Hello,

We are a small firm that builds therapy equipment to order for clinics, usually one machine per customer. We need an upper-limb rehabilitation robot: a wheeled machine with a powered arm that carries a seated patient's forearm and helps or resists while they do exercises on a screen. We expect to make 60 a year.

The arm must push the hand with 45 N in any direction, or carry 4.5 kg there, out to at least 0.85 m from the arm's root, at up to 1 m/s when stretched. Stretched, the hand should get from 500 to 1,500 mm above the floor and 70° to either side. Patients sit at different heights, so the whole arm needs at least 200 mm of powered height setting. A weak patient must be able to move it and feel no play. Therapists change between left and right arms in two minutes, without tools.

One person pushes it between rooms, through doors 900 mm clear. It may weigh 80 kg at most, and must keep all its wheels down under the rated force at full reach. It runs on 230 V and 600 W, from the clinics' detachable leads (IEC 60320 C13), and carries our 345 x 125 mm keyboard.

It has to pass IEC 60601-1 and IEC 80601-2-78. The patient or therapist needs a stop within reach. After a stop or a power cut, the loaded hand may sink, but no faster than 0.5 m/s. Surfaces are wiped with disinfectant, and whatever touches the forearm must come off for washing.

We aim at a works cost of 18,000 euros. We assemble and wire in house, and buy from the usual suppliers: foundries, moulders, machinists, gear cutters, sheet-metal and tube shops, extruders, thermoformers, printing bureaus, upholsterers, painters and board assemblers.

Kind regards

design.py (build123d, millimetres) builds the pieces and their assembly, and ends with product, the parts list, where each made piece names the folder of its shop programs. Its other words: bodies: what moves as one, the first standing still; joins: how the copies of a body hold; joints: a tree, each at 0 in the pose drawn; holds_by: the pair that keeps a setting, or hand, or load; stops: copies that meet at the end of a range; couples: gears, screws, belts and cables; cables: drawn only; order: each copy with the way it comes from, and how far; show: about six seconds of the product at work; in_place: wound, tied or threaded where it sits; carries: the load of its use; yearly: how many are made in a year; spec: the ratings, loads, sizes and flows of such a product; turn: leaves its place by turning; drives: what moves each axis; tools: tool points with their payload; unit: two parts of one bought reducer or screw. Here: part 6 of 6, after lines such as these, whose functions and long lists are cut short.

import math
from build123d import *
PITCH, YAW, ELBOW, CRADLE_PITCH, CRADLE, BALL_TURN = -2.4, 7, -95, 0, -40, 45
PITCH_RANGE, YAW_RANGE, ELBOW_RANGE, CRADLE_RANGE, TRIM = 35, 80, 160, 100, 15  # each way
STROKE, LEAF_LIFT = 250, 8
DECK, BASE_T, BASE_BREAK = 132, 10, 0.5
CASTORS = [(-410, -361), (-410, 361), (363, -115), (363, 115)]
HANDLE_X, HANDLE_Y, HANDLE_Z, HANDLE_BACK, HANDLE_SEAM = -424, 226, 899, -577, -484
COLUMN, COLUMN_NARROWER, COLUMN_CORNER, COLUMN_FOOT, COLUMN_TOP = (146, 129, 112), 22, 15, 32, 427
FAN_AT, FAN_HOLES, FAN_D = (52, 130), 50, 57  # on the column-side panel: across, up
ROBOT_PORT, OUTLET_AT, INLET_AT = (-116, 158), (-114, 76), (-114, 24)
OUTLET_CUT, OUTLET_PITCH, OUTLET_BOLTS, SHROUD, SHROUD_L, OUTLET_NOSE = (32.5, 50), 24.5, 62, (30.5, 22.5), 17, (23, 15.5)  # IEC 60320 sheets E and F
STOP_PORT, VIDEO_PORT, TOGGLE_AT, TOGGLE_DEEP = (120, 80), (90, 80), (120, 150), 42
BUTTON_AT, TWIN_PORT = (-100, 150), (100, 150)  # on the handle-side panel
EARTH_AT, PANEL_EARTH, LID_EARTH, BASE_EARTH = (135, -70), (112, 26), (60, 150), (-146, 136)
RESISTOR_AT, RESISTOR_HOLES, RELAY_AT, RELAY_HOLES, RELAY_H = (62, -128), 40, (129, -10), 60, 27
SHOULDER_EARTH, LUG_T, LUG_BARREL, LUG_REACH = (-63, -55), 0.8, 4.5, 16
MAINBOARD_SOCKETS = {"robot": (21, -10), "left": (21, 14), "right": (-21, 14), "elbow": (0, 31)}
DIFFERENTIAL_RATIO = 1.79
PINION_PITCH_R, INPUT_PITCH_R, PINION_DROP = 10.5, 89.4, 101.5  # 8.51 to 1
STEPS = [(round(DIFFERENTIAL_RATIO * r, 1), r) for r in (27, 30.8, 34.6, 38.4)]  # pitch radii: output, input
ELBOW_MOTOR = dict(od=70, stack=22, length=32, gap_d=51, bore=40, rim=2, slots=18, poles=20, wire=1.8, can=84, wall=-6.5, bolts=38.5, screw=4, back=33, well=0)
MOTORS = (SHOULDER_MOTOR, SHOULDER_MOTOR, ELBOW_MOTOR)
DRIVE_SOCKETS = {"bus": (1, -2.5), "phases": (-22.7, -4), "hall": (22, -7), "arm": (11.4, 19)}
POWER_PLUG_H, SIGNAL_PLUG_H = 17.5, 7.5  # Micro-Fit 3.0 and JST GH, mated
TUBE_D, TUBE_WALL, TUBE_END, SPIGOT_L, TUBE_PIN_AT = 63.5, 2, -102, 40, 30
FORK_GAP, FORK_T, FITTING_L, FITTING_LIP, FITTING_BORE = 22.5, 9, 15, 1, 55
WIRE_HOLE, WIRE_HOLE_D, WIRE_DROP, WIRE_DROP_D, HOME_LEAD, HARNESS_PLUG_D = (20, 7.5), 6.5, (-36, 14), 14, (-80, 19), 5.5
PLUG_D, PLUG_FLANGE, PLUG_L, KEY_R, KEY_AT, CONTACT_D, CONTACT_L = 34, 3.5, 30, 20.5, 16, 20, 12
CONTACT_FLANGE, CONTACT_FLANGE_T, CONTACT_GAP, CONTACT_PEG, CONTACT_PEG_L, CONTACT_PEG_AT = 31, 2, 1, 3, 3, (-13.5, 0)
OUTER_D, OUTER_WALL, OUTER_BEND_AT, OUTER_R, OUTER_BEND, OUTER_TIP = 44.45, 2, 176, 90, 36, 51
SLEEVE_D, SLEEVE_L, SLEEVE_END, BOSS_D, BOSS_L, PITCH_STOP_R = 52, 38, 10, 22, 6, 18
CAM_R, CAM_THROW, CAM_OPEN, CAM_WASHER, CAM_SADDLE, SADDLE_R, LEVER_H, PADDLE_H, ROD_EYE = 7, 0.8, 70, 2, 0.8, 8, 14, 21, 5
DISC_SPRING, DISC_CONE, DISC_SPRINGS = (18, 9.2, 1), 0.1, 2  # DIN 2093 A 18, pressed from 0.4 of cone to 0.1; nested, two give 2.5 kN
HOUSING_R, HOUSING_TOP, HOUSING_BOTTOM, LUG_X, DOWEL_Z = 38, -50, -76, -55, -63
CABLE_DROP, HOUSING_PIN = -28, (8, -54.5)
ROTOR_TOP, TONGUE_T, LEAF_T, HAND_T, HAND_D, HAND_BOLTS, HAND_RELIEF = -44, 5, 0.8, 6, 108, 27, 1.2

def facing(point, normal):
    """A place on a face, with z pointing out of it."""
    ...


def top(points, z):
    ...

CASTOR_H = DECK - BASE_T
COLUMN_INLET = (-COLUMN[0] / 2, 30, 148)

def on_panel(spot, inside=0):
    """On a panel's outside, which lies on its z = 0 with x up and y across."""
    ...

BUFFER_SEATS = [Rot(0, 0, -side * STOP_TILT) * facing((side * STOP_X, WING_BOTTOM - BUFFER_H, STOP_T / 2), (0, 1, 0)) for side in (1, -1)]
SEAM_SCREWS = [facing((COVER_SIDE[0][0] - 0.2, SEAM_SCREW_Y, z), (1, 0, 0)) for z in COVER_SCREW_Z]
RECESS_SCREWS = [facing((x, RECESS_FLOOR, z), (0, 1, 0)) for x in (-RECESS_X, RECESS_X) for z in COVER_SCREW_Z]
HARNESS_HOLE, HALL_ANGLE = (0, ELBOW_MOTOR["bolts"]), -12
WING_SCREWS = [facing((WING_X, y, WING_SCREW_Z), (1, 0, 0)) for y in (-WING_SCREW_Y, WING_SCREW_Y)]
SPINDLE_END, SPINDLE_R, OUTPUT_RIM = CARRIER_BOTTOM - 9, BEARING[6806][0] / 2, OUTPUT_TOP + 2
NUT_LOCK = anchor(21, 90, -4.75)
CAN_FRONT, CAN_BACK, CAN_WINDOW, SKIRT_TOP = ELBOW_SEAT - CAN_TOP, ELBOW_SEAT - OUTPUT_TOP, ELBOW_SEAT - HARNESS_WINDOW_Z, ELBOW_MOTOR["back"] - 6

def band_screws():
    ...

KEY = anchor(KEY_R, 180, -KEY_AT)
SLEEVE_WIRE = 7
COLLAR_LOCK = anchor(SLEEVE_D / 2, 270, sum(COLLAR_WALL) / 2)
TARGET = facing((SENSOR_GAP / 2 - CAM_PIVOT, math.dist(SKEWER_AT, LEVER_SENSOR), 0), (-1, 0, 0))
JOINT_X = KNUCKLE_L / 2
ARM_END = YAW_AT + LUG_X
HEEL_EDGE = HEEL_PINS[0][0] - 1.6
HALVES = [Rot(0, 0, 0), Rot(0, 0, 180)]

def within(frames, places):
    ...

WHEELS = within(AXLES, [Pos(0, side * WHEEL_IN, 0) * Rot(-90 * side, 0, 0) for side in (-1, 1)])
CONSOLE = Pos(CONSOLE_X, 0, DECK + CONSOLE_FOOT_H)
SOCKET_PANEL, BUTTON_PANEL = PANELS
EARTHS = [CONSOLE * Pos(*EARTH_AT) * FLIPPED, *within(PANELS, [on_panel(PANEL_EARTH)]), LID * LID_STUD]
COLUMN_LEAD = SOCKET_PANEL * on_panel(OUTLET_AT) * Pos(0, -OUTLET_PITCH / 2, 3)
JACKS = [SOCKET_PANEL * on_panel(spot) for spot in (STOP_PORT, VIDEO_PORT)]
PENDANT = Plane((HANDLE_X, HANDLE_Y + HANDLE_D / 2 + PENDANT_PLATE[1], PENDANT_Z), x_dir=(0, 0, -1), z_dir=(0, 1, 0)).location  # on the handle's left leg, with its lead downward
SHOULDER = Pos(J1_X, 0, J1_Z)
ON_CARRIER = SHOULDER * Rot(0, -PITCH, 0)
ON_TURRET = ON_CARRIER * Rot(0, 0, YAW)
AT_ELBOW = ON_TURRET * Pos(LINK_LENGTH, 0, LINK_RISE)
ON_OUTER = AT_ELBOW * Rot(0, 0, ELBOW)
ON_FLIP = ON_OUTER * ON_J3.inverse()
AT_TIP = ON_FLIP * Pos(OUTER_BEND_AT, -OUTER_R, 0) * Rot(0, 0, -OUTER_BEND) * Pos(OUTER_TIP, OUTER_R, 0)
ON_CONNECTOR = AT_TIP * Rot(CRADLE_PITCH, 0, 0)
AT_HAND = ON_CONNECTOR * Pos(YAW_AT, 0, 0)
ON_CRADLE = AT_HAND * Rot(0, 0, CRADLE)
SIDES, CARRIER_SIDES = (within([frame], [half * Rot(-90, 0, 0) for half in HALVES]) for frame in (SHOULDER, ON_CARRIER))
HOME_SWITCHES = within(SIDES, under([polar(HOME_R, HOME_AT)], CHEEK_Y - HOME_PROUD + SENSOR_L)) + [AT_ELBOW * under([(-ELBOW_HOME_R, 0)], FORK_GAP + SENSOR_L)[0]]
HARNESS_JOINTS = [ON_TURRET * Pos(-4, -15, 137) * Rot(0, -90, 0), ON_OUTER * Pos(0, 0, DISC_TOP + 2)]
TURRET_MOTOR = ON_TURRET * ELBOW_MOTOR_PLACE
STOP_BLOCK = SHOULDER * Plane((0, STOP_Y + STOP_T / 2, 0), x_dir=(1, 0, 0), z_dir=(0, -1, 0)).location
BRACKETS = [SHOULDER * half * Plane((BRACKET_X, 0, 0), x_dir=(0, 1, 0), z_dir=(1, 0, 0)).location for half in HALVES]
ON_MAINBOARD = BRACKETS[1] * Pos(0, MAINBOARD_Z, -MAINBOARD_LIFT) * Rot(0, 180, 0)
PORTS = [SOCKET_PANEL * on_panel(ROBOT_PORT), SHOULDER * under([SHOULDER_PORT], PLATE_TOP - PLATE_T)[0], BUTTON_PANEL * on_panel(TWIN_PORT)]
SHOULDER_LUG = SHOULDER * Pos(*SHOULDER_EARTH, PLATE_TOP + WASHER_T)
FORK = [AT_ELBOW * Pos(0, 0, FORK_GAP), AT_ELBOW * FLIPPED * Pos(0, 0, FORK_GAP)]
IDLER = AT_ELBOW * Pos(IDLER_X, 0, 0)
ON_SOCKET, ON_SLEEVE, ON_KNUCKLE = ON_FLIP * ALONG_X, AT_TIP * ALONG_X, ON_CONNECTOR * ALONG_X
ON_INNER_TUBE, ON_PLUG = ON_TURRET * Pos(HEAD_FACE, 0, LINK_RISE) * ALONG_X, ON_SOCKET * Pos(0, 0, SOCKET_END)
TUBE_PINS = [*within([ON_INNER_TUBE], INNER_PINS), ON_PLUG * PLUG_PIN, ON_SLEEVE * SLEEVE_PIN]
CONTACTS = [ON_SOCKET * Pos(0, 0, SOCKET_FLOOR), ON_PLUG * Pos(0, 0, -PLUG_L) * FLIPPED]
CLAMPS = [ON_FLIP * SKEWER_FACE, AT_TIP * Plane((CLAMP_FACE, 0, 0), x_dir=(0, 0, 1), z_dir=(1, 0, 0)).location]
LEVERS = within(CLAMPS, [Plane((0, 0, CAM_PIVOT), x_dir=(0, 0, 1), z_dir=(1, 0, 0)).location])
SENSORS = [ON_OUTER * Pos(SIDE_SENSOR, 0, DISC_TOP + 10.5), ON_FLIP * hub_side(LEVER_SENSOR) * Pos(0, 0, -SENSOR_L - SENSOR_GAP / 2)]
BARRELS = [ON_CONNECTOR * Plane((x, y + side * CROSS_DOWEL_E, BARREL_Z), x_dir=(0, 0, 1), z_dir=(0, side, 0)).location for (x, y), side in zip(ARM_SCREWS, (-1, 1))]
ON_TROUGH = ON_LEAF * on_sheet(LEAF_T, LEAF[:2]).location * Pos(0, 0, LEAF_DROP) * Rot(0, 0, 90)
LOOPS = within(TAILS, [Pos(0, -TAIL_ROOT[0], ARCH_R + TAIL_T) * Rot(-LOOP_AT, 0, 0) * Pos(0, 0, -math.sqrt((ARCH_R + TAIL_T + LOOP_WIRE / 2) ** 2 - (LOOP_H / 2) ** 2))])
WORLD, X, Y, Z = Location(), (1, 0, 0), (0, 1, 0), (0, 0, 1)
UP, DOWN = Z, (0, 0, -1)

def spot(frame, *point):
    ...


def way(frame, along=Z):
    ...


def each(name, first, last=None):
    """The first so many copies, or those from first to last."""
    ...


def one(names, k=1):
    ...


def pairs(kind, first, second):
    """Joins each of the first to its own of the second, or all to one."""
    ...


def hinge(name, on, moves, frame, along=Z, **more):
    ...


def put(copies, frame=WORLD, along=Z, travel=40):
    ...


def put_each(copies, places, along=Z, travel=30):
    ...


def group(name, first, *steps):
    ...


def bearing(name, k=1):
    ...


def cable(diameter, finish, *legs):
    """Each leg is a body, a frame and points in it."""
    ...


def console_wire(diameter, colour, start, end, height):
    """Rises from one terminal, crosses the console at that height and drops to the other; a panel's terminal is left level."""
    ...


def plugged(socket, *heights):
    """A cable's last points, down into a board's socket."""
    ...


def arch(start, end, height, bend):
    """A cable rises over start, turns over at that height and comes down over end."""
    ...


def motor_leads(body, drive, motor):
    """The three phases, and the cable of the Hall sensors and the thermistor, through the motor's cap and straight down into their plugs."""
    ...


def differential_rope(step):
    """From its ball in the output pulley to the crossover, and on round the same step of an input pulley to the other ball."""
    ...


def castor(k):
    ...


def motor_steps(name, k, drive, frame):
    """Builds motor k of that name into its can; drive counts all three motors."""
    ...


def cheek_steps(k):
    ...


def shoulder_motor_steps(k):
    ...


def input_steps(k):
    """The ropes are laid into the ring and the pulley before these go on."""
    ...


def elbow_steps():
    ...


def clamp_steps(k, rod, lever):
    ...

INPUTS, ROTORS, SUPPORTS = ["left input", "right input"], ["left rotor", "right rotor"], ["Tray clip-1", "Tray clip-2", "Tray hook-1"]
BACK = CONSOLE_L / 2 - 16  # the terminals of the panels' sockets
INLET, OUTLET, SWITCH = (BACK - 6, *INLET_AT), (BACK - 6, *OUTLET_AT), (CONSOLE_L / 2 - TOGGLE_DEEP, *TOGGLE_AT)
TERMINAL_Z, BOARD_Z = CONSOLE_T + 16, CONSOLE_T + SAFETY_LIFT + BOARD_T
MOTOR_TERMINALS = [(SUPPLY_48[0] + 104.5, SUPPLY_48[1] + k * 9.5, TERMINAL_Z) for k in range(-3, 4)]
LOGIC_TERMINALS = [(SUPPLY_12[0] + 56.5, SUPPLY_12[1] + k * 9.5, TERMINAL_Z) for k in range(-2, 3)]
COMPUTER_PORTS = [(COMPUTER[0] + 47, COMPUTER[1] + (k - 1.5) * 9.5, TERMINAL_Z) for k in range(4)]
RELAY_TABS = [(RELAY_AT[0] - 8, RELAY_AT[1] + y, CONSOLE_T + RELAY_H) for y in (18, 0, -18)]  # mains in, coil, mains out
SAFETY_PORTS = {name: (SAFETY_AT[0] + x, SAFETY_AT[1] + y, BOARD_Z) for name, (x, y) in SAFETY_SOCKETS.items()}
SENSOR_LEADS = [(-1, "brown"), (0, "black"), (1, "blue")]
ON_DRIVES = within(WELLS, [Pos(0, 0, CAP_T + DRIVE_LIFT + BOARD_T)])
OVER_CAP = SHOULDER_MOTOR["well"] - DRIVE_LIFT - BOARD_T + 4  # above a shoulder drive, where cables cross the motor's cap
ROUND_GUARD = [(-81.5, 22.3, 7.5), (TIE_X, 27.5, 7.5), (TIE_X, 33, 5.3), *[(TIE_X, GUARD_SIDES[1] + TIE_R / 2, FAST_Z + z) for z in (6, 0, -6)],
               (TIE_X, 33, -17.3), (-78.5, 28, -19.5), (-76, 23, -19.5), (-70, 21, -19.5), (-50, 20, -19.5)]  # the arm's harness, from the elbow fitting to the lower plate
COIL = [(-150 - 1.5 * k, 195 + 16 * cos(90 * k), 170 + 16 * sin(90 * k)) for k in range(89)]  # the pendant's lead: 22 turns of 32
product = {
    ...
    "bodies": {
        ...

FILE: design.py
        "connector": one("Knuckle, Connector arm, Yaw housing, Yaw snap ring, Yaw cover, Thumb screw, Hollow dowel, Dowel set screw, Housing pin, Adjusting collar, Collar set screw") + each("Disc spring", DISC_SPRINGS)
        + each("Barrel nut", 2) + each("Knuckle screw", 2) + each("Yaw outer ring", 2) + each("Yaw cover screw", 3),
        "cradle": one("Yaw rotor, Circlip, Lamp board, Tongue, Leaf spring, Hand disc, Ball post, Ball post screw, Index pin, Ball") + each("Yaw inner ring", 2) + each("Lamp board screw", 2) + each("Hand disc screw", 4) + each("Ball magnet", 2) + each("Heel pin", 2),
        "trough": one("Trough, Pad, Wrist strap, Forearm strap, Lift stop, Trough packer, Hold-down, Hold-down screw") + each("Trough screw", 3) + each("Trough nut", 2) + each("Strap tail", 2) + each("Strap loop", 2),
    },
    # Every thread in the shoulder and the arm that has no lock of its own is set with medium thread locker.
    "joins": [
        *pairs("weld", each("Handle foot", 2), each("Handle leg", 2)), *pairs("weld", each("Handle leg", 2), ["Handle bow-1"]), ["Pendant plate-1", "Handle leg-2", "weld"],
        *pairs("snap", SUPPORTS, ["Handle bow-1"]), ["Keyboard-1", "Keyboard tray-1", "rests"],
        *[[f"Clip insert-{k + 1}", SUPPORTS[k // 2], "press"] for k in range(6)],  # they are melted in
        *pairs("press", each("Panel clinch nut", 4), ["Socket panel-1"]), *pairs("press", each("Panel clinch nut", 5, 8), ["Button panel-1"]),
        *pairs("press", each("Tray clinch nut", 10) + each("Foot clinch nut", 4), ["Console tray-1"]), *pairs("rests", each("Console foot", 4), ["Base plate-1"]), ["Board post-1", "Console tray-1", "glue"],
        ["Pendant magnet-1", "Stop pendant-1", "glue"], ["Pendant magnet-1", "Pendant plate-1", "magnet"], ["Column plug-1", "Mains outlet-1", "press"],  # the outlet's contact springs hold the plug
        *pairs("press", each("Shoulder pinion inner ring", 2) + each("Tail inner ring", 2), each("Shoulder pinion", 2) * 2), *pairs("press", ["Elbow pinion inner ring-1", "Tail inner ring-3"], ["Elbow pinion-1"]),
        *pairs("press", each("Shoulder pinion outer ring", 2) + ["Elbow pinion outer ring-1"], each("Motor can", 2) + ["Turret can-1"]),
        *pairs("press", each("Spindle inner ring", 2), ["Output pulley-1"]), *pairs("press", each("Idler inner ring", 2), ["Small pulley-1"]),
        ["Screen-1", "Mainboard-1", "solder"], *pairs("press", each("Floor dowel", 2), ["Shoulder plate-1"]), *pairs("press", each("Cheek dowel", 4), ["Frame floor-1"]),
        *pairs("glue", each("Shoulder stator", 2) + ["Elbow stator-1"], each("Motor can", 2) + ["Turret can-1"]),
        *pairs("glue", each("Shoulder rotor", 2) + ["Elbow rotor-1"], each("Shoulder rotor hub", 2) + ["Elbow rotor hub-1"]),
        *pairs("press", each("Shoulder rotor hub", 2) + ["Elbow rotor hub-1"], each("Shoulder pinion", 2) + ["Elbow pinion-1"]),
        *pairs("glue", each("Encoder scale", 3), each("Scale hub", 3)), *pairs("solder", each("Encoder reader", 3), each("Drive board", 3)),
        *pairs("glue", one("Turret head, Elbow fitting"), ["Inner tube-1"]), *pairs("press", each("Tube pin", 4), one("Turret head, Elbow fitting, Link plug, End sleeve")),
        *pairs("press", one("Turret dowel, Head dowel, Housing pin, Key pin, Hub disc"), one("Output pulley, Turret can, Connector arm, Link plug, Elbow pulley")), *pairs("press", each("Heel pin", 2), ["Tongue-1"]),
        *pairs("glue", each("Home switch", 3), each("Cheek", 2) + ["Elbow plate-1"]), *pairs("glue", each("Home magnet", 3), each("Input pulley", 2) + ["Elbow pulley-1"]), ["Lever target-1", "Elbow lever-1", "glue"],
        *pairs("press", one("Skewer pin, Elbow stop pin, Index pin"), one("Skewer, Elbow plate, Hand disc")), *pairs("press", each("Stop dog dowel", 2), ["Output pulley-1"]), ["Yaw buffer-1", "Carrier-1", "glue"],
        *pairs("press", each("Elbow dowel", 4), ["Elbow fitting-1"]), ["Large pulley-1", "Small pulley-1", "press"], ["Harness bush-1", "Elbow plate-2", "press"], ["Harness tie-1", "Harness guard-1", "tie"], ["Home lead bush-1", "Elbow plate-1", "press"], ["Harness liner-1", "Elbow pulley-1", "glue"], *pairs("glue", each("Band insert", 3), ["Lower elbow cover-1"]),
        *pairs("glue", one("Side sensor, Lever sensor"), ["Flip hub-1"]), ["Flip stop pin-1", "Link socket-1", "press"], *pairs("glue", one("Side magnet, Contact block"), ["Link socket-1"]),
        ["Contact block-2", "Link plug-1", "glue"], *pairs("glue", one("Link plug, End sleeve"), ["Outer tube-1"]), ["Pitch stop pin-1", "End sleeve-1", "press"],
        *pairs("press", each("Lever pin", 2), one("Elbow lever, Cradle lever")), ["Friction lining-1", "End sleeve-1", "glue"],
        *pairs("glue", one("Connector arm, Yaw housing"), ["Hollow dowel-1"]), ["Circlip-1", "Yaw rotor-1", "snap"],
        *pairs("press", each("Lead bush", 12), ["Shoulder motor cap-1"] * 4 + ["Shoulder motor cap-2"] * 4 + ["Elbow motor cap-1"] * 4),
        ["Yaw snap ring-1", "Yaw housing-1", "snap"], *pairs("snap", each("Spindle snap ring", 2), ["Carrier-1"]),
        *pairs("glue", each("Ball magnet", 2), one("Ball post, Ball")), ["Ball magnet-2", "Ball magnet-1", "magnet"],
        *pairs("sew", each("Strap tail", 2), one("Wrist strap, Forearm strap")), *pairs("sew", each("Strap loop", 2), each("Strap tail", 2)),
        *pairs("glue", one("Pad, Wrist strap, Forearm strap"), ["Trough-1"]),  # they hold by hook and loop on tape that is glued to the trough, and come off for washing
    ],
    "joints": [
        {"name": "lift", "type": "slide", "on": "cart", "moves": "shoulder", "at": [0, 0, COLUMN_TOP], "axis": [0, 0, 1], "range": [0, STROKE]},
        {"name": "middle section", "type": "slide", "on": "cart", "moves": "middle section", "at": [0, 0, COLUMN_TOP], "axis": [0, 0, 1], "range": [0, STROKE / 2]},
        hinge("pitch", "shoulder", "carrier", SHOULDER, (0, -1, 0), range=[-PITCH_RANGE - PITCH, PITCH_RANGE - PITCH]),
        hinge("yaw", "carrier", "turret", ON_CARRIER, range=[-YAW_RANGE - YAW, YAW_RANGE - YAW]),
        hinge("elbow", "turret", "flip hub", AT_ELBOW, range=[-ELBOW_RANGE - ELBOW, ELBOW_RANGE - ELBOW]),
        *[hinge(name, "carrier", name, SHOULDER, Y) for name in INPUTS],
        *[hinge(name, "shoulder", name, SHOULDER * Pos(0, 0, -PINION_DROP), Y) for name in ROTORS],
        hinge("idler", "turret", "idler", IDLER),
        hinge("elbow rotor", "turret", "elbow rotor", ON_TURRET),
        hinge("elbow lever", "flip hub", "elbow lever", LEVERS[0], DOWN, range=[0, CAM_OPEN], holds_by=["Elbow lever-1", "Cam washer-1"]),
        hinge("side flip", "flip hub", "outer link", ON_FLIP, (-1, 0, 0), range=[0, 180], after={"elbow lever": CAM_OPEN}, holds_by=["Flip hub-1", "Link socket-1"]),
        hinge("cradle lever", "outer link", "cradle lever", LEVERS[1], DOWN, range=[0, CAM_OPEN], holds_by=["Cradle lever-1", "Cam washer-2"]),
        hinge("cradle pitch", "outer link", "connector", AT_TIP, (-1, 0, 0), range=[CRADLE_PITCH - TRIM, CRADLE_PITCH + 180 + TRIM], after={"cradle lever": CAM_OPEN}, holds_by=["Knuckle-1", "Friction lining-1"]),
        hinge("cradle yaw", "connector", "cradle", AT_HAND, range=[-CRADLE_RANGE - CRADLE, CRADLE_RANGE - CRADLE], holds_by="hand"),
        hinge("cradle lift", "cradle", "trough", ON_TROUGH * Pos(HEEL_EDGE, 0, 0), (0, -1, 0), range=[0, LEAF_LIFT], flexes="Leaf spring-1"),
        *[hinge(f"castor {k}", "cart", f"castor {k}", place) for k, place in enumerate(top(CASTORS, CASTOR_H), 1)],
        *[hinge(f"wheel {k}", f"castor {(k + 1) // 2}", f"wheel {k}", place) for k, place in enumerate(WHEELS, 1)],
        hinge("fan", "cart", "fan", SOCKET_PANEL * on_panel(FAN_AT)),
        {"name": "stop button", "type": "slide", "on": "cart", "moves": "stop button", "at": spot(PENDANT, 0, 0, 60), "axis": way(PENDANT, DOWN), "range": [0, 4], "holds_by": ["Stop button-1", "Stop pendant-1"]},
    ],
    "stops": [
        *[{"joint": "pitch", "at": side * PITCH_RANGE - PITCH, "between": ["Carrier-1", buffer]} for side, buffer in zip((-1, 1), each("Buffer", 2))],
        *[{"joint": "yaw", "at": side * YAW_RANGE - YAW, "between": ["Stop dog-1", "Yaw buffer-1"]} for side in (-1, 1)],
        *[{"joint": "elbow", "at": side * ELBOW_RANGE - ELBOW, "between": ["Elbow pulley-1", "Elbow stop pin-1"]} for side in (-1, 1)],
        {"joint": "cradle lift", "at": LEAF_LIFT, "between": ["Lift stop-1", "Tongue-1"]},
        {"joint": "side flip", "at": 0, "between": ["Flip stop pin-1", "Flip hub-1"]}, {"joint": "side flip", "at": 180, "between": ["Flip stop pin-1", "Flip hub-1"]},
        *[{"joint": "cradle pitch", "at": CRADLE_PITCH + end, "between": ["Pitch stop pin-1", "Knuckle-1"]} for end in (-TRIM, 180 + TRIM)],
        *[{"joint": "cradle yaw", "at": end - CRADLE, "between": ["Thumb screw-1", "Yaw rotor-1"]} for end in (-CRADLE_RANGE, CRADLE_RANGE)],
        {"joint": "elbow lever", "at": 0, "between": ["Elbow lever-1", "Flip hub-1"]}, {"joint": "elbow lever", "at": CAM_OPEN, "between": ["Elbow lever-1", "Cam washer-1"]},
        {"joint": "cradle lever", "at": 0, "between": ["Cradle lever-1", "End sleeve-1"]}, {"joint": "cradle lever", "at": CAM_OPEN, "between": ["Cradle lever-1", "Cam washer-2"]},
    ],
    "couples": [
        {"follows": "middle section", "drive": "lift", "ratio": 0.5, "between": ["Column middle section-1", "Column inner section-1"], "unit": True},
        *[{"follows": name, "drive": "yaw", "ratio": side * DIFFERENTIAL_RATIO, "cable": True} for name, side in zip(INPUTS, (-1, 1))],
        *[{"follows": ROTORS[k - 1], "drive": INPUTS[k - 1], "between": one("Shoulder pinion, Input pulley", k), "belt": f"Shoulder rope-{k}", "crossed": True} for k in (1, 2)],
        {"follows": "idler", "drive": "elbow", "between": one("Small pulley, Elbow pulley"), "belt": "Slow rope-1", "crossed": True},
        {"follows": "elbow rotor", "drive": "idler", "between": one("Elbow pinion, Large pulley"), "belt": "Fast rope-1"},
    ],
    # The shoulder motors could give 139 N m in pitch; the drives limit them to 4.9 A, and 5.9 A for a moment, so that the ropes break at 5 times their rated pull.
    "drives": [
        {"joint": "lift", "by": ["Column outer section-1", "Column inner section-1"], "rated": 2500, "peak": 2500, "speed": 19, "brake": True},
        {"joint": "pitch", "by": one("Shoulder stator, Shoulder rotor", 1), "rated": 100, "peak": 120, "speed": 100, "with": "yaw"},
        {"joint": "yaw", "by": one("Shoulder stator, Shoulder rotor", 2), "rated": 90, "peak": 90, "speed": 100, "with": "pitch"},
        {"joint": "elbow", "by": one("Elbow stator, Elbow rotor"), "rated": 23.8, "peak": 31, "speed": 200},
    ],
    "tools": [{"on": "Hand disc-1", "at": spot(AT_HAND), "payload_kg": 4.5}],
    "carries": [{"on": ["Trough-1"], "newtons": 45}],
    # Rails: 230 V 4 A from the inlet, through the breaker switch, to both supplies, and through the column relay to the column's outlet.
    #   Earth goes to studs in the tray, the lid, both panels and the base plate, on to the supplies and the outlet, and by the robot cable's own earth core and contacts to a lug on the shoulder plate.
    #   48 V 10 A from the motor supply, through the safety board's 7.5 A 58 V fuse and two relays in series, the robot cable and the mainboard, to the three drive boards.
    #   The bus is charged through a resistor before the last relay closes. What the drives feed back goes to the braking resistor above 53 V.
    #   48 V standby, through a 1 A fuse and no relay, in the same cables: the mainboard and the drives make their 12 V and 3.3 V from it, so the encoders count on through a stop.
    #   12 V 6 A from the logic supply to the computer and the fan.
    # Motors, their Hall sensors, thermistors and encoder readers: each on the drive board on its back, by the stator's leads. Home switches: each on its motor's drive board; they are passed once after switching on.
    # There are no friction brakes: a drive whose 48 V falls shorts its windings. That damps pitch by 209 N m s a radian: the stretched arm sinks at 9 degrees a second, and at 22 with the rated load.
    #   The motors' own voltage keeps the shorting switches on, so the parked robot is braked too, however long it has been off.
    # Stop pendant: one contact in the coil of each of the two relays, whose contacts also feed the column relay's coil; so it cuts the 48 V and the column's mains.
    #   The safety board's own controller drops them too when it hears no heartbeat, or too much speed or torque, on the CAN bus. Power button: safety board; it starts the computer and resets a stop.
    # Side and lever sensors, the elbow's home switch and the lamp board: the elbow's drive board, by three finished leads with a plug under the turret cap and one in the flip hub, and the contact blocks. Screen: mainboard.
    #   The column is set by its own buttons before a session.
    "cables": [
        *[differential_rope(step) for step in range(len(STEPS))],
        cable(9, "#6e3450 rubber", ("cart", PORTS[0], (0, 0, 55), (0, 0, 62)), ("cart", WORLD, (-84, -96, 268), (-88, -56, 210), (-100, -14, 166), (-116, 60, 160), (-128, 150, 175), (-122, 168, 235), (-102, 100, 285)),
              ("shoulder", PORTS[1], (0, 0, 95), (0, 0, 55))),
        cable(7, "black rubber", ("cart", COLUMN_LEAD, (0, 0, 48), (0, 0, 55)), ("cart", WORLD, (-92, -86, 188), (-90, -44, 165), (-112, -4, 185), (-104, 28, 180)), ("cart", Pos(0, 0, COLUMN_FOOT) * facing(COLUMN_INLET, (-1, 0, 0)), (0, 0, 12), (0, 0, -2))),
        cable(5, "black rubber", ("cart", JACKS[0], (0, 0, 55), (0, 0, 65)), ("cart", WORLD, (-88, 150, 215), (-100, 190, 185), (-128, 209, 156), *COIL, (-290, 222, 200), (-330, 245, 330), (-395, 262, 520)), ("cart", PENDANT, (120, 0, 22), (60, 0, 22), (34, 0, 22))),
        console_wire(4, "brown", INLET, SWITCH, 110), console_wire(4, "brown", SWITCH, MOTOR_TERMINALS[6], 120), console_wire(4, "brown", MOTOR_TERMINALS[5], LOGIC_TERMINALS[4], 80),
        console_wire(4, "brown", MOTOR_TERMINALS[4], RELAY_TABS[0], 70), console_wire(4, "brown", RELAY_TABS[2], OUTLET, 95), console_wire(3, "violet", SAFETY_PORTS["column"], RELAY_TABS[1], 98),
        cable(3, "green plastic", ("cart", CONSOLE, INLET, (BACK - 12, INLET_AT[0] + 4, 22), (BACK - 10, -92, 18), (*EARTH_AT, 9))),
        console_wire(5, "red", MOTOR_TERMINALS[0], SAFETY_PORTS["48 V"], 88), console_wire(3, "orange", LOGIC_TERMINALS[2], COMPUTER_PORTS[3], 72),
        console_wire(6, "red", SAFETY_PORTS["robot"], (BACK, *ROBOT_PORT), 140), console_wire(3, "white", SAFETY_PORTS["resistor"], (RESISTOR_AT[0], RESISTOR_AT[1], TERMINAL_Z), 50),
        console_wire(3, "yellow", SAFETY_PORTS["stop"], (BACK, *STOP_PORT), 104), console_wire(3, "blue", SAFETY_PORTS["computer"], COMPUTER_PORTS[0], 78), console_wire(4, "black", COMPUTER_PORTS[2], (BACK, *VIDEO_PORT), 70),
        console_wire(3, "blue", COMPUTER_PORTS[1], (BACK, *ROBOT_PORT), 125),
        *[console_wire(1.5, colour, LOGIC_TERMINALS[k], (BACK, FAN_AT[0] - 29, FAN_AT[1] + 12 + 4 * k), 128 + 4 * k) for k, colour in enumerate(("red", "black"))],
        cable(3, "green plastic", ("cart", CONSOLE, (*EARTH_AT, 9), (EARTH_AT[0], EARTH_AT[1] + 8, 28), (BACK, -36, 38), (BACK - 4, 60, 36), (BACK - 4, PANEL_EARTH[0] - 8, 30)), ("cart", EARTHS[1], (0, 0, -9))),
        cable(3, "green plastic", ("cart", EARTHS[1], (0, 0, 1), (0, 0, 10)), ("cart", Pos(*BASE_EARTH, DECK), (0, -6, 24), (0, 0, 12), (0, 0, 2))),
        cable(2, "green plastic", ("cart", EARTHS[1], (0, 0, -9), (0, 0, -16)), ("cart", CONSOLE, (120, 134, 60), (100, 120, 120), (70, 124, 148)), ("cart", EARTHS[3], (0, 0, -16), (0, 0, -9))),
        cable(2, "green plastic", ("cart", EARTHS[0], (0, 0, -9), (0, 0, -20)), ("cart", CONSOLE, (116, -84, 62), (0, -92, 66), (-112, -100, 56)), ("cart", EARTHS[2], (0, 0, -18), (0, 0, -9))),

        cable(2, "green plastic", ("shoulder", PORTS[1], (0, 0, -16), (0, 0, -24)), ("shoulder", SHOULDER, (-64, 25, -168), (-63, -5, -174)), ("shoulder", SHOULDER_LUG, *[(0, LUG_REACH + y, LUG_BARREL / 2) for y in (8, 0)])),
        *[console_wire(2, "green", start, end, height) for start, end, height in (((*EARTH_AT, 9), MOTOR_TERMINALS[3], 62), (MOTOR_TERMINALS[3], LOGIC_TERMINALS[3], 68), ((*EARTH_AT, 9), OUTLET, 56),
                                                                                       ((*EARTH_AT, 9), (BACK, *ROBOT_PORT), 132))],
        console_wire(2, "white", SAFETY_PORTS["button"], (12 - BACK, -BUTTON_AT[0], BUTTON_AT[1]), 120),
        console_wire(3, "blue", COMPUTER_PORTS[1], (-BACK, -TWIN_PORT[0], TWIN_PORT[1]), 150),
        cable(6, "red plastic", ("shoulder", PORTS[1], (0, 0, -16), (0, 0, -22)),  # in a loop over the rear wall of the frame's floor
              ("shoulder", SHOULDER, (-66, 47, -163), (-66, 55, -146), (-56, 61, -133), (-40, 58, -127), (-29, 46, -129), (-29, 29, -137), (-42, 19, -145)), ("shoulder", ON_MAINBOARD, *plugged(MAINBOARD_SOCKETS["robot"], 19))),
        *[cable(4, "black plastic", ("shoulder", ON_MAINBOARD, *plugged(MAINBOARD_SOCKETS[name], 21, 12)[::-1]), ("shoulder", SHOULDER, (-49, side * 34, -126), (-62, side * 52, -122), (-77, side * 70, -120), (-78, side * 92, -120), (-70, side * 110, -124)),
                ("shoulder", ON_DRIVES[side < 0], (-64 * side, 26, 5), (-64 * side, 26, OVER_CAP - 10), (-60.5 * side, 24.5, OVER_CAP - 2), *arch((-63 * side, 26), DRIVE_SOCKETS["bus"], OVER_CAP, 12)[1:], *plugged(DRIVE_SOCKETS["bus"], 9)))
          for name, side in (("left", 1), ("right", -1))],
        cable(4, "black plastic", ("shoulder", ON_MAINBOARD, *plugged(MAINBOARD_SOCKETS["elbow"], 21, 12)[::-1]), ("shoulder", SHOULDER, (-42, 14, -122), (-10, 18, -135), (6, 8, -110)), ("carrier", ON_CARRIER, (0, 0, -72)),
              ("turret", ON_TURRET, (0, 0, SPINDLE_END), (0, 0, 15)), ("turret", ON_DRIVES[2], *plugged(DRIVE_SOCKETS["bus"], 22, 9))),
        *[lead for drive in zip(("shoulder", "shoulder", "turret"), ON_DRIVES, MOTORS) for lead in motor_leads(*drive)],
        *[cable(1, f"{colour} plastic", ("shoulder", HOME_SWITCHES[n], (k, 0, 0), (k, 0, -12)), ("shoulder", SIDES[n], (k - 24, 30, 112)),
                ("shoulder", ON_DRIVES[n], (k - 16, -65, 5), *arch((k - 16, -65), DRIVE_SOCKETS["arm"], OVER_CAP - 1, 4), *plugged(DRIVE_SOCKETS["arm"], 9))) for n in (0, 1) for k, colour in SENSOR_LEADS],
        cable(2.5, "grey plastic", ("turret", ON_DRIVES[2], *plugged(DRIVE_SOCKETS["arm"], 4)[::-1], *arch(DRIVE_SOCKETS["arm"], (1, 33), SIGNAL_PLUG_H + 8, 8)),
              ("turret", TURRET_MOTOR, *[(*HARNESS_HOLE, z) for z in (ELBOW_MOTOR["back"] + 6, ELBOW_MOTOR["back"], 6, CAN_FRONT + 4, CAN_FRONT - 2)]),
              ("turret", ON_TURRET, (-38, 0, 126), (-30, -6, 136)), ("turret", HARNESS_JOINTS[0], (0, 0, 14), (0, 0, 8))),
        cable(2.5, "grey plastic", ("turret", HARNESS_JOINTS[0], (0, 0, -10), (0, 0, -16)), ("turret", ON_TURRET, (40, -11, 134), (90, -5, 128)),
              ("turret", AT_ELBOW, (-220, 0, -26), (-160, 8, -10), (TUBE_END - 16, *WIRE_HOLE), (TUBE_END, *WIRE_HOLE), (TUBE_END + FITTING_L, *WIRE_HOLE),
               *ROUND_GUARD, (-40, 15.5, -20), (*WIRE_DROP, -26), (-30, 12, -35), (-16, 6, -37), (-6, 2, -37)),
              ("flip hub", ON_OUTER, (0, 0, -29), (0, 0, 0)), ("flip hub", HARNESS_JOINTS[1], (0, 0, -10))),
        *[cable(1, f"{colour} plastic", ("turret", HOME_SWITCHES[2], (k, 0, 0), (k, 0, -2.5)),
                ("turret", AT_ELBOW, (k - 56, 4, 36), (k - 74, 15, 36.5), *[(k + HOME_LEAD[0], HOME_LEAD[1], z) for z in (33, 27, 20)], ROUND_GUARD[0])) for k, colour in SENSOR_LEADS],
        cable(2.5, "grey plastic", ("flip hub", HARNESS_JOINTS[1], (0, 0, 8), (0, 0, 11)), ("flip hub", ON_FLIP, (-2, 5, -11), (-1, 11.5, 0), (0, 0, 11.5)),
              ("outer link", ON_FLIP, (0, -10, 4), (1, -5, 0), (8, 0, 0), (32, 0, 0)), ("outer link", CONTACTS[0], (0, 0, CONTACT_FLANGE_T - CONTACT_L))),
        *[cable(1, f"{colour} plastic", ("flip hub", SENSORS[1], (k, 0, 0), (k, 0, -8)), ("flip hub", ON_FLIP, (7, 8, -8.5), (1, 3, -11.5)), ("flip hub", ON_OUTER, (2, k, 64), (0, 0, 62))) for k, colour in SENSOR_LEADS],
        *[cable(1, f"{colour} plastic", ("flip hub", SENSORS[0], (0, k, 0), (0, k, -4)), ("flip hub", ON_OUTER, (12, k, 56), (3, k, 57), (0, 0, 62))) for k, colour in SENSOR_LEADS],
        cable(2.5, "grey plastic", ("outer link", CONTACTS[1], (0, 0, CONTACT_FLANGE_T - CONTACT_L)), ("outer link", ON_FLIP, (OUTER_BEND_AT, 0, 0)), ("outer link", AT_TIP, (-OUTER_TIP, -3, 0), (-SLEEVE_END - 4, -SLEEVE_WIRE, 0), (BOSS_L, -SLEEVE_WIRE, 0)),
              ("connector", ON_CONNECTOR, (JOINT_X, -4, -4.5), (JOINT_X, 0, -13), (JOINT_X + 0.5, 0, -22), (19.5, 0, -40), (26.5, 0, DOWEL_Z + 10), (33, 0, DOWEL_Z + 4.5), (ARM_END - 18, 0, DOWEL_Z + 1.5)),
              ("connector", AT_HAND, (CABLE_DROP - 7, 0, DOWEL_Z), (CABLE_DROP + 1, 0, DOWEL_Z - 5), *[(x, 0, HOUSING_BOTTOM + 2.5) for x in (CABLE_DROP + 10, -8)]), ("cradle", ON_CRADLE, (0, 0, HOUSING_BOTTOM + 10), (0, 0, ROTOR_TOP))),
    ],
    "order": [
        {"put": ["Base plate-1"]},
        *[put(castor(k), WORLD, DOWN) for k in range(1, 5)], *[put(each("Castor nut", 16)[k::2], WORLD, (0, side, 0), 25) for k, side in enumerate((-1, 1))], put(each("Castor screw", 16)),
        group("handle", "Handle bow-1", put(each("Handle leg", 2), WORLD, X), put(each("Handle foot", 2), WORLD, DOWN), put("Pendant plate-1", WORLD, Y)), put("@handle"), put(each("Handle screw", 2), WORLD, DOWN),
        group("hanger", "Column flange-1", put(each("Column post", 2), WORLD, DOWN), put(each("Post screw", 2)), put("Foot plate-1", WORLD, DOWN), put(each("Foot plate screw", 2), WORLD, DOWN)),
        put("@hanger", travel=130), put(each("Flange screw", 4)),
        put(one("Column outer section, Column middle section, Column inner section"), travel=130), put(each("Foot plate screw", 3, 6), WORLD, DOWN),

        group("rear bracket", "Rear bracket-1", put(each("Board standoff", 5, 8), WORLD, X), group("mainboard", "Mainboard-1", put("Screen-1", ON_MAINBOARD, DOWN)), put("@mainboard", WORLD, X), put(each("Board screw", 5, 8), WORLD, X)),
        group("shoulder plate", "Shoulder plate-1", put(["Robot socket-2", "Shoulder earth screw-1"], WORLD, DOWN), put(["Robot socket nut-2", "Shoulder earth washer-1"]), put("Shoulder earth lug-1"), put("Shoulder earth nut-1"),
              put("Grab handle-1"), put(each("Grab handle screw", 2) + ["Finger bar-1"], WORLD, DOWN), put(each("Finger bar screw", 2)),
              put("Front bracket-1"), put("@rear bracket"), put(each("Bracket screw", 4), WORLD, DOWN), put(each("Floor dowel", 2))),
        put("@shoulder plate"), put(each("Shoulder plate screw", 4)),
        group("frame floor", "Frame floor-1", put("Stop block-1"), put(each("Stop block screw", 2), WORLD, DOWN), *put_each(each("Buffer", 2), within([STOP_BLOCK], BUFFER_SEATS))),
        put("@frame floor"), put(each("Floor screw", 4)),
        *cheek_steps(1),
        group("output pulley", "Output pulley-1", put(each("Stop dog dowel", 2), ON_CARRIER, DOWN, 90), put("Stop dog-1", ON_CARRIER, DOWN, 90), put(each("Stop dog screw", 3), ON_CARRIER, DOWN, 90)),
        group("differential", "Carrier-1", *put_each(each("Trunnion", 2), CARRIER_SIDES), *put_each([each("Trunnion screw", 4), each("Trunnion screw", 5, 8)], CARRIER_SIDES, Z, 60),
              put("Spindle snap ring-1", ON_CARRIER), put("Spindle snap ring-2", ON_CARRIER, DOWN), put(bearing("Spindle", 1), ON_CARRIER), put("Yaw buffer-1", ON_CARRIER), put("@output pulley", ON_CARRIER, Z, 140),
              put(bearing("Spindle", 2), ON_CARRIER, DOWN), put("Spindle nut-1", ON_CARRIER, DOWN), put("Spindle set screw-1", ON_TURRET * NUT_LOCK, Z, 12),
              put(["Turret dowel-1"] + each("Rope ball", 5, 8), ON_CARRIER), *input_steps(1), *input_steps(2)),
        {"put": ["@differential"], "path": [[0, -12, 0], [0, 0, 200]]},
        *cheek_steps(2), *shoulder_motor_steps(1), *shoulder_motor_steps(2), {"put": each("Shoulder rope", 2), "in_place": "wound"},
        group("elbow motor", "Turret can-1", *motor_steps("Elbow", 1, 3, TURRET_MOTOR)), put("@elbow motor", ON_TURRET, Z, 60), put(each("Turret screw", 6) + ["Head dowel-1"], ON_TURRET),
        put("Turret head-1", ON_TURRET, Z, 60), put(each("Turret head screw", 4), ON_TURRET), put(one("Harness plug, Harness socket"), ON_TURRET, (0, -1, 0)),
        group("idler", "Small pulley-1", put("Large pulley-1", IDLER, DOWN)),
        group("elbow pulley", "Elbow pulley-1", put("Home magnet-3", AT_ELBOW), put("Tension ring-1", AT_ELBOW, DOWN, 50), put(each("Tension ring screw", 4), AT_ELBOW, DOWN, 50)),
        group("elbow", "Elbow plate-2", *elbow_steps()),
        put("Inner tube-1", ON_TURRET, X, 50), put("@elbow", ON_TURRET, X, 50), *put_each(each("Tube pin", 2), TUBE_PINS, Z, 12), {"put": one("Fast rope, Slow rope"), "in_place": "wound"},
        {"put": ["Harness tie-1"], "in_place": "tied"},
        *put_each(each("Shield", 2), within([ON_CARRIER], HALVES), X, 60), *put_each(each("Shield screw", 4), within([ON_CARRIER], within(HALVES, WING_SCREWS))),
        put("Turret cap-1", ON_TURRET, Z, 80), put(each("Turret cap screw", 2), ON_TURRET, (-1, 0, 0)),
        put(each("Cover standoff", 2), BRACKETS[0]), put(each("Cover standoff", 3, 4), BRACKETS[1]),
        *put_each(each("Shoulder cover", 2), SIDES, Z, 170), *put_each(each("Cover screw", 12), within(HALVES, RECESS_SCREWS + SEAM_SCREWS), Z, 45),
        group("lower elbow cover", "Lower elbow cover-1", *put_each(each("Band insert", 3), within([AT_ELBOW], band_screws()))),
        put("@lower elbow cover", FORK[1], Z, 50), put(each("Elbow cover screw", 3, 4), FORK[1]), put("Upper elbow cover-1", FORK[0], Z, 70), put(each("Elbow cover screw", 2), FORK[0]),
        *put_each(each("Band screw", 3), within([AT_ELBOW], band_screws())),

        put("Hub disc-1", ON_OUTER), put(each("Hub disc screw", 4), ON_OUTER), put("Harness liner-1", ON_OUTER, Z, 90), put(one("Harness plug, Harness socket", 2), ON_OUTER),
        group("flip hub", "Flip hub-1", put("Side sensor-1", ON_OUTER, DOWN), put(["Lever sensor-1"] + each("Hub side screw", 2), SENSORS[1])), put("@flip hub", ON_OUTER), put(each("Flip hub screw", 4), ON_OUTER, Z, 70),
        group("socket", "Link socket-1", put("Flip stop pin-1", ON_SOCKET, DOWN), put("Contact block-1", ON_SOCKET, Z, 60), put("Side magnet-1", ON_SOCKET, X)), put("@socket", ON_SOCKET, Z, 90),
        group("skewer", "Skewer-1", put("Cam washer-1", CLAMPS[0], DOWN, 90), put("Skewer pin-1", CLAMPS[0], Y)),
        group("elbow lever", "Elbow lever-1", put("Lever target-1", LEVERS[0] * TARGET)), *clamp_steps(1, "@skewer", "@elbow lever"), put("Skewer knob-1", CLAMPS[0], DOWN),
        group("ball", "Ball-1", put("Ball magnet-2", ON_CRADLE, DOWN)), group("hand disc", "Hand disc-1", put(one("Index pin, Ball post"), ON_CRADLE), put("Ball post screw-1", ON_CRADLE, DOWN), put("Ball magnet-1", ON_CRADLE)),
        group("tongue", "Tongue-1", put(each("Heel pin", 2), ON_TROUGH)),
        group("trough", "Trough-1", put("Trough packer-1", ON_TROUGH, DOWN), put("Leaf spring-1", ON_TROUGH, DOWN), put(each("Trough nut", 2), ON_TROUGH, DOWN), put(each("Trough screw", 2), ON_TROUGH),
              put("@tongue", ON_TROUGH, DOWN), put(one("Lift stop, Hold-down"), ON_TROUGH, DOWN), put(["Trough screw-3", "Hold-down screw-1"], ON_TROUGH), put("Pad-1", ON_TROUGH, Z, 60),
              {"put": one("Wrist strap, Forearm strap"), "in_place": "threaded"}, put(each("Strap tail", 2), ON_TROUGH), *put_each(each("Strap loop", 2), LOOPS, DOWN)),
        group("connector", "Connector arm-1", put("Knuckle-1", ON_CONNECTOR), *put_each(each("Barrel nut", 2), BARRELS), put(each("Knuckle screw", 2), ON_CONNECTOR, DOWN, 60),
              put(one("Hollow dowel, Housing pin"), ON_CONNECTOR, X), put("Adjusting collar-1", ON_KNUCKLE, Z, 12), put("Collar set screw-1", ON_KNUCKLE * COLLAR_LOCK),
              *put_each(each("Disc spring", DISC_SPRINGS), [ON_KNUCKLE] * DISC_SPRINGS, Z, 8), put("Yaw housing-1", ON_CONNECTOR, X), put("Dowel set screw-1", ON_CONNECTOR, Y),
              put("Yaw snap ring-1", AT_HAND), put(bearing("Yaw", 1), AT_HAND), put("Yaw rotor-1", AT_HAND), put(bearing("Yaw", 2), AT_HAND, DOWN), put("Circlip-1", AT_HAND, DOWN),
              put("Yaw cover-1", AT_HAND, DOWN), put(each("Yaw cover screw", 3), AT_HAND, DOWN), put("Thumb screw-1", AT_HAND, DOWN), put("Lamp board-1", AT_HAND), put(each("Lamp board screw", 2), AT_HAND)),
        group("outer link", "Link plug-1", put("Key pin-1", ON_PLUG * KEY), put("Contact block-2", ON_SOCKET, DOWN), put("Lock ring-1", ON_SOCKET, Z, 60), put("Outer tube-1", ON_SOCKET), put("End sleeve-1", ON_SLEEVE),
              *put_each(each("Tube pin", 3, 4), TUBE_PINS[2:]),
              put(one("Pitch stop pin, Friction lining"), ON_SLEEVE), put("@connector", ON_SLEEVE), put("Cam washer-2", CLAMPS[1]), *clamp_steps(2, "Draw rod-1", "Cradle lever-1"), put("Rod set screw-1", ON_SLEEVE, X),
              put("@trough", AT_HAND), put("@hand disc", AT_HAND), put(each("Hand disc screw", 4), AT_HAND)),
        put("@outer link", ON_SOCKET), put("@ball", AT_HAND, Z, 50),

        group("socket panel", "Socket panel-1", *put_each(each("Panel clinch nut", 4), [Rot(0, 0, angle) for angle in (0, 0, 180, 180)], Y),
              put(one("Fan frame, Fan rotor"), SOCKET_PANEL), put("Fan guard-1", WORLD, X), put(each("Fan nut", 4), SOCKET_PANEL), put(each("Fan screw", 4), WORLD, X),
              put(one("Mains inlet, Mains outlet, Robot socket, Pendant socket, Video socket"), WORLD, X), put(each("Mains nut", 4) + ["Robot socket nut-1"] + each("Signal socket nut", 2), SOCKET_PANEL),
              put(each("Mains screw", 4), WORLD, X), put(each("Loom clip", 4), SOCKET_PANEL), put(each("Loom nut", 4), SOCKET_PANEL), put(each("Loom screw", 4), WORLD, X),
              put("Mains switch-1", SOCKET_PANEL), put("Mains switch nut-1", WORLD, X),
              put("Earth stud-2", WORLD, X), put("Earth washer-2", SOCKET_PANEL), put("Earth nut-2", SOCKET_PANEL)),
        group("button panel", "Button panel-1", *put_each(each("Panel clinch nut", 5, 8), [Rot(0, 0, angle) for angle in (180, 180, 0, 0)], Y),
              put(["Power button-1", "Twin socket-1", "Earth stud-3"], BUTTON_PANEL, DOWN), put(["Power button nut-1", "Robot socket nut-3", "Earth washer-3"], BUTTON_PANEL), put("Earth nut-3", BUTTON_PANEL)),
        group("lid", "Console lid-1", put("Earth stud-4", EARTHS[3]), put("Earth washer-4", EARTHS[3], DOWN), put("Earth nut-4", EARTHS[3], DOWN)),
        group("console", "Console tray-1", put("Tray clinch nut-1", WORLD, Y), put("Tray clinch nut-2", WORLD, (0, -1, 0)), put(each("Tray clinch nut", 3, 10), WORLD, DOWN), put(each("Foot clinch nut", 4)),
              put(each("Console foot", 4) + ["Earth stud-1"], WORLD, DOWN), put(each("Foot screw", 4), WORLD, DOWN),
              put(one("Motor supply, Logic supply, Computer, Braking resistor, Column relay, Earth washer, Board post") + each("Board standoff", 4), travel=110), put("Earth nut-1"), put(each("Supply screw", 12), WORLD, DOWN),
              put(each("Resistor screw", 2) + each("Relay screw", 2)), put("Safety board-1"), put(each("Board screw", 4)), put("@socket panel", WORLD, X), put("@button panel", BUTTON_PANEL, DOWN),
              put(each("Panel screw", 2), WORLD, (0, -1, 0)), put(each("Panel screw", 3, 4), WORLD, Y), put("@lid", travel=110), put(each("Lid screw", 3), WORLD, (0, -1, 0)), put(each("Lid screw", 4, 6), WORLD, Y)),
        put(each("Console peg", 4) + ["Earth washer-5"]), put("Earth stud-5"), put("@console", travel=20),
        group("pendant", one("Stop pendant, Stop button"), put("Pendant magnet-1", PENDANT, DOWN)), put("@pendant", PENDANT),
        put(one("Robot plug, Pendant plug, Column plug"), WORLD, X, SHROUD_L + 3), put("Robot plug-2", WORLD, DOWN),
        *[group(f"clip {k}", SUPPORTS[k - 1], put(each("Clip insert", 2 * k - 1, 2 * k))) for k in (1, 2, 3)],
        group("keyboard tray", "Keyboard tray-1", *[put(f"@clip {k}", WORLD, DOWN) for k in (1, 2, 3)], put(each("Tray screw", 6))),
        {**put("@keyboard tray", Rot(0, -25, 0), X), "turn": {"at": [HANDLE_BACK, 0, HANDLE_Z], "axis": [0, -1, 0], "angle": 25}}, put("Keyboard-1"),
    ],
    "show": [
        {"move": {"lift": 130, "elbow": 25, "cradle yaw": -10}, "seconds": 1.5},
        {"move": {"yaw": -45, "pitch": 16, "elbow": 55, "cradle yaw": 15}, "seconds": 1.5},
        {"move": {"yaw": 42, "pitch": -12, "elbow": -10, "cradle yaw": -20}, "seconds": 2},
        {"move": {"lift": 0, "yaw": 0, "pitch": 0, "elbow": 0, "cradle yaw": 0}, "seconds": 1.5},
    ],
    "spec": {"grams": 70000, "volts": 230, "watts": 600},
}
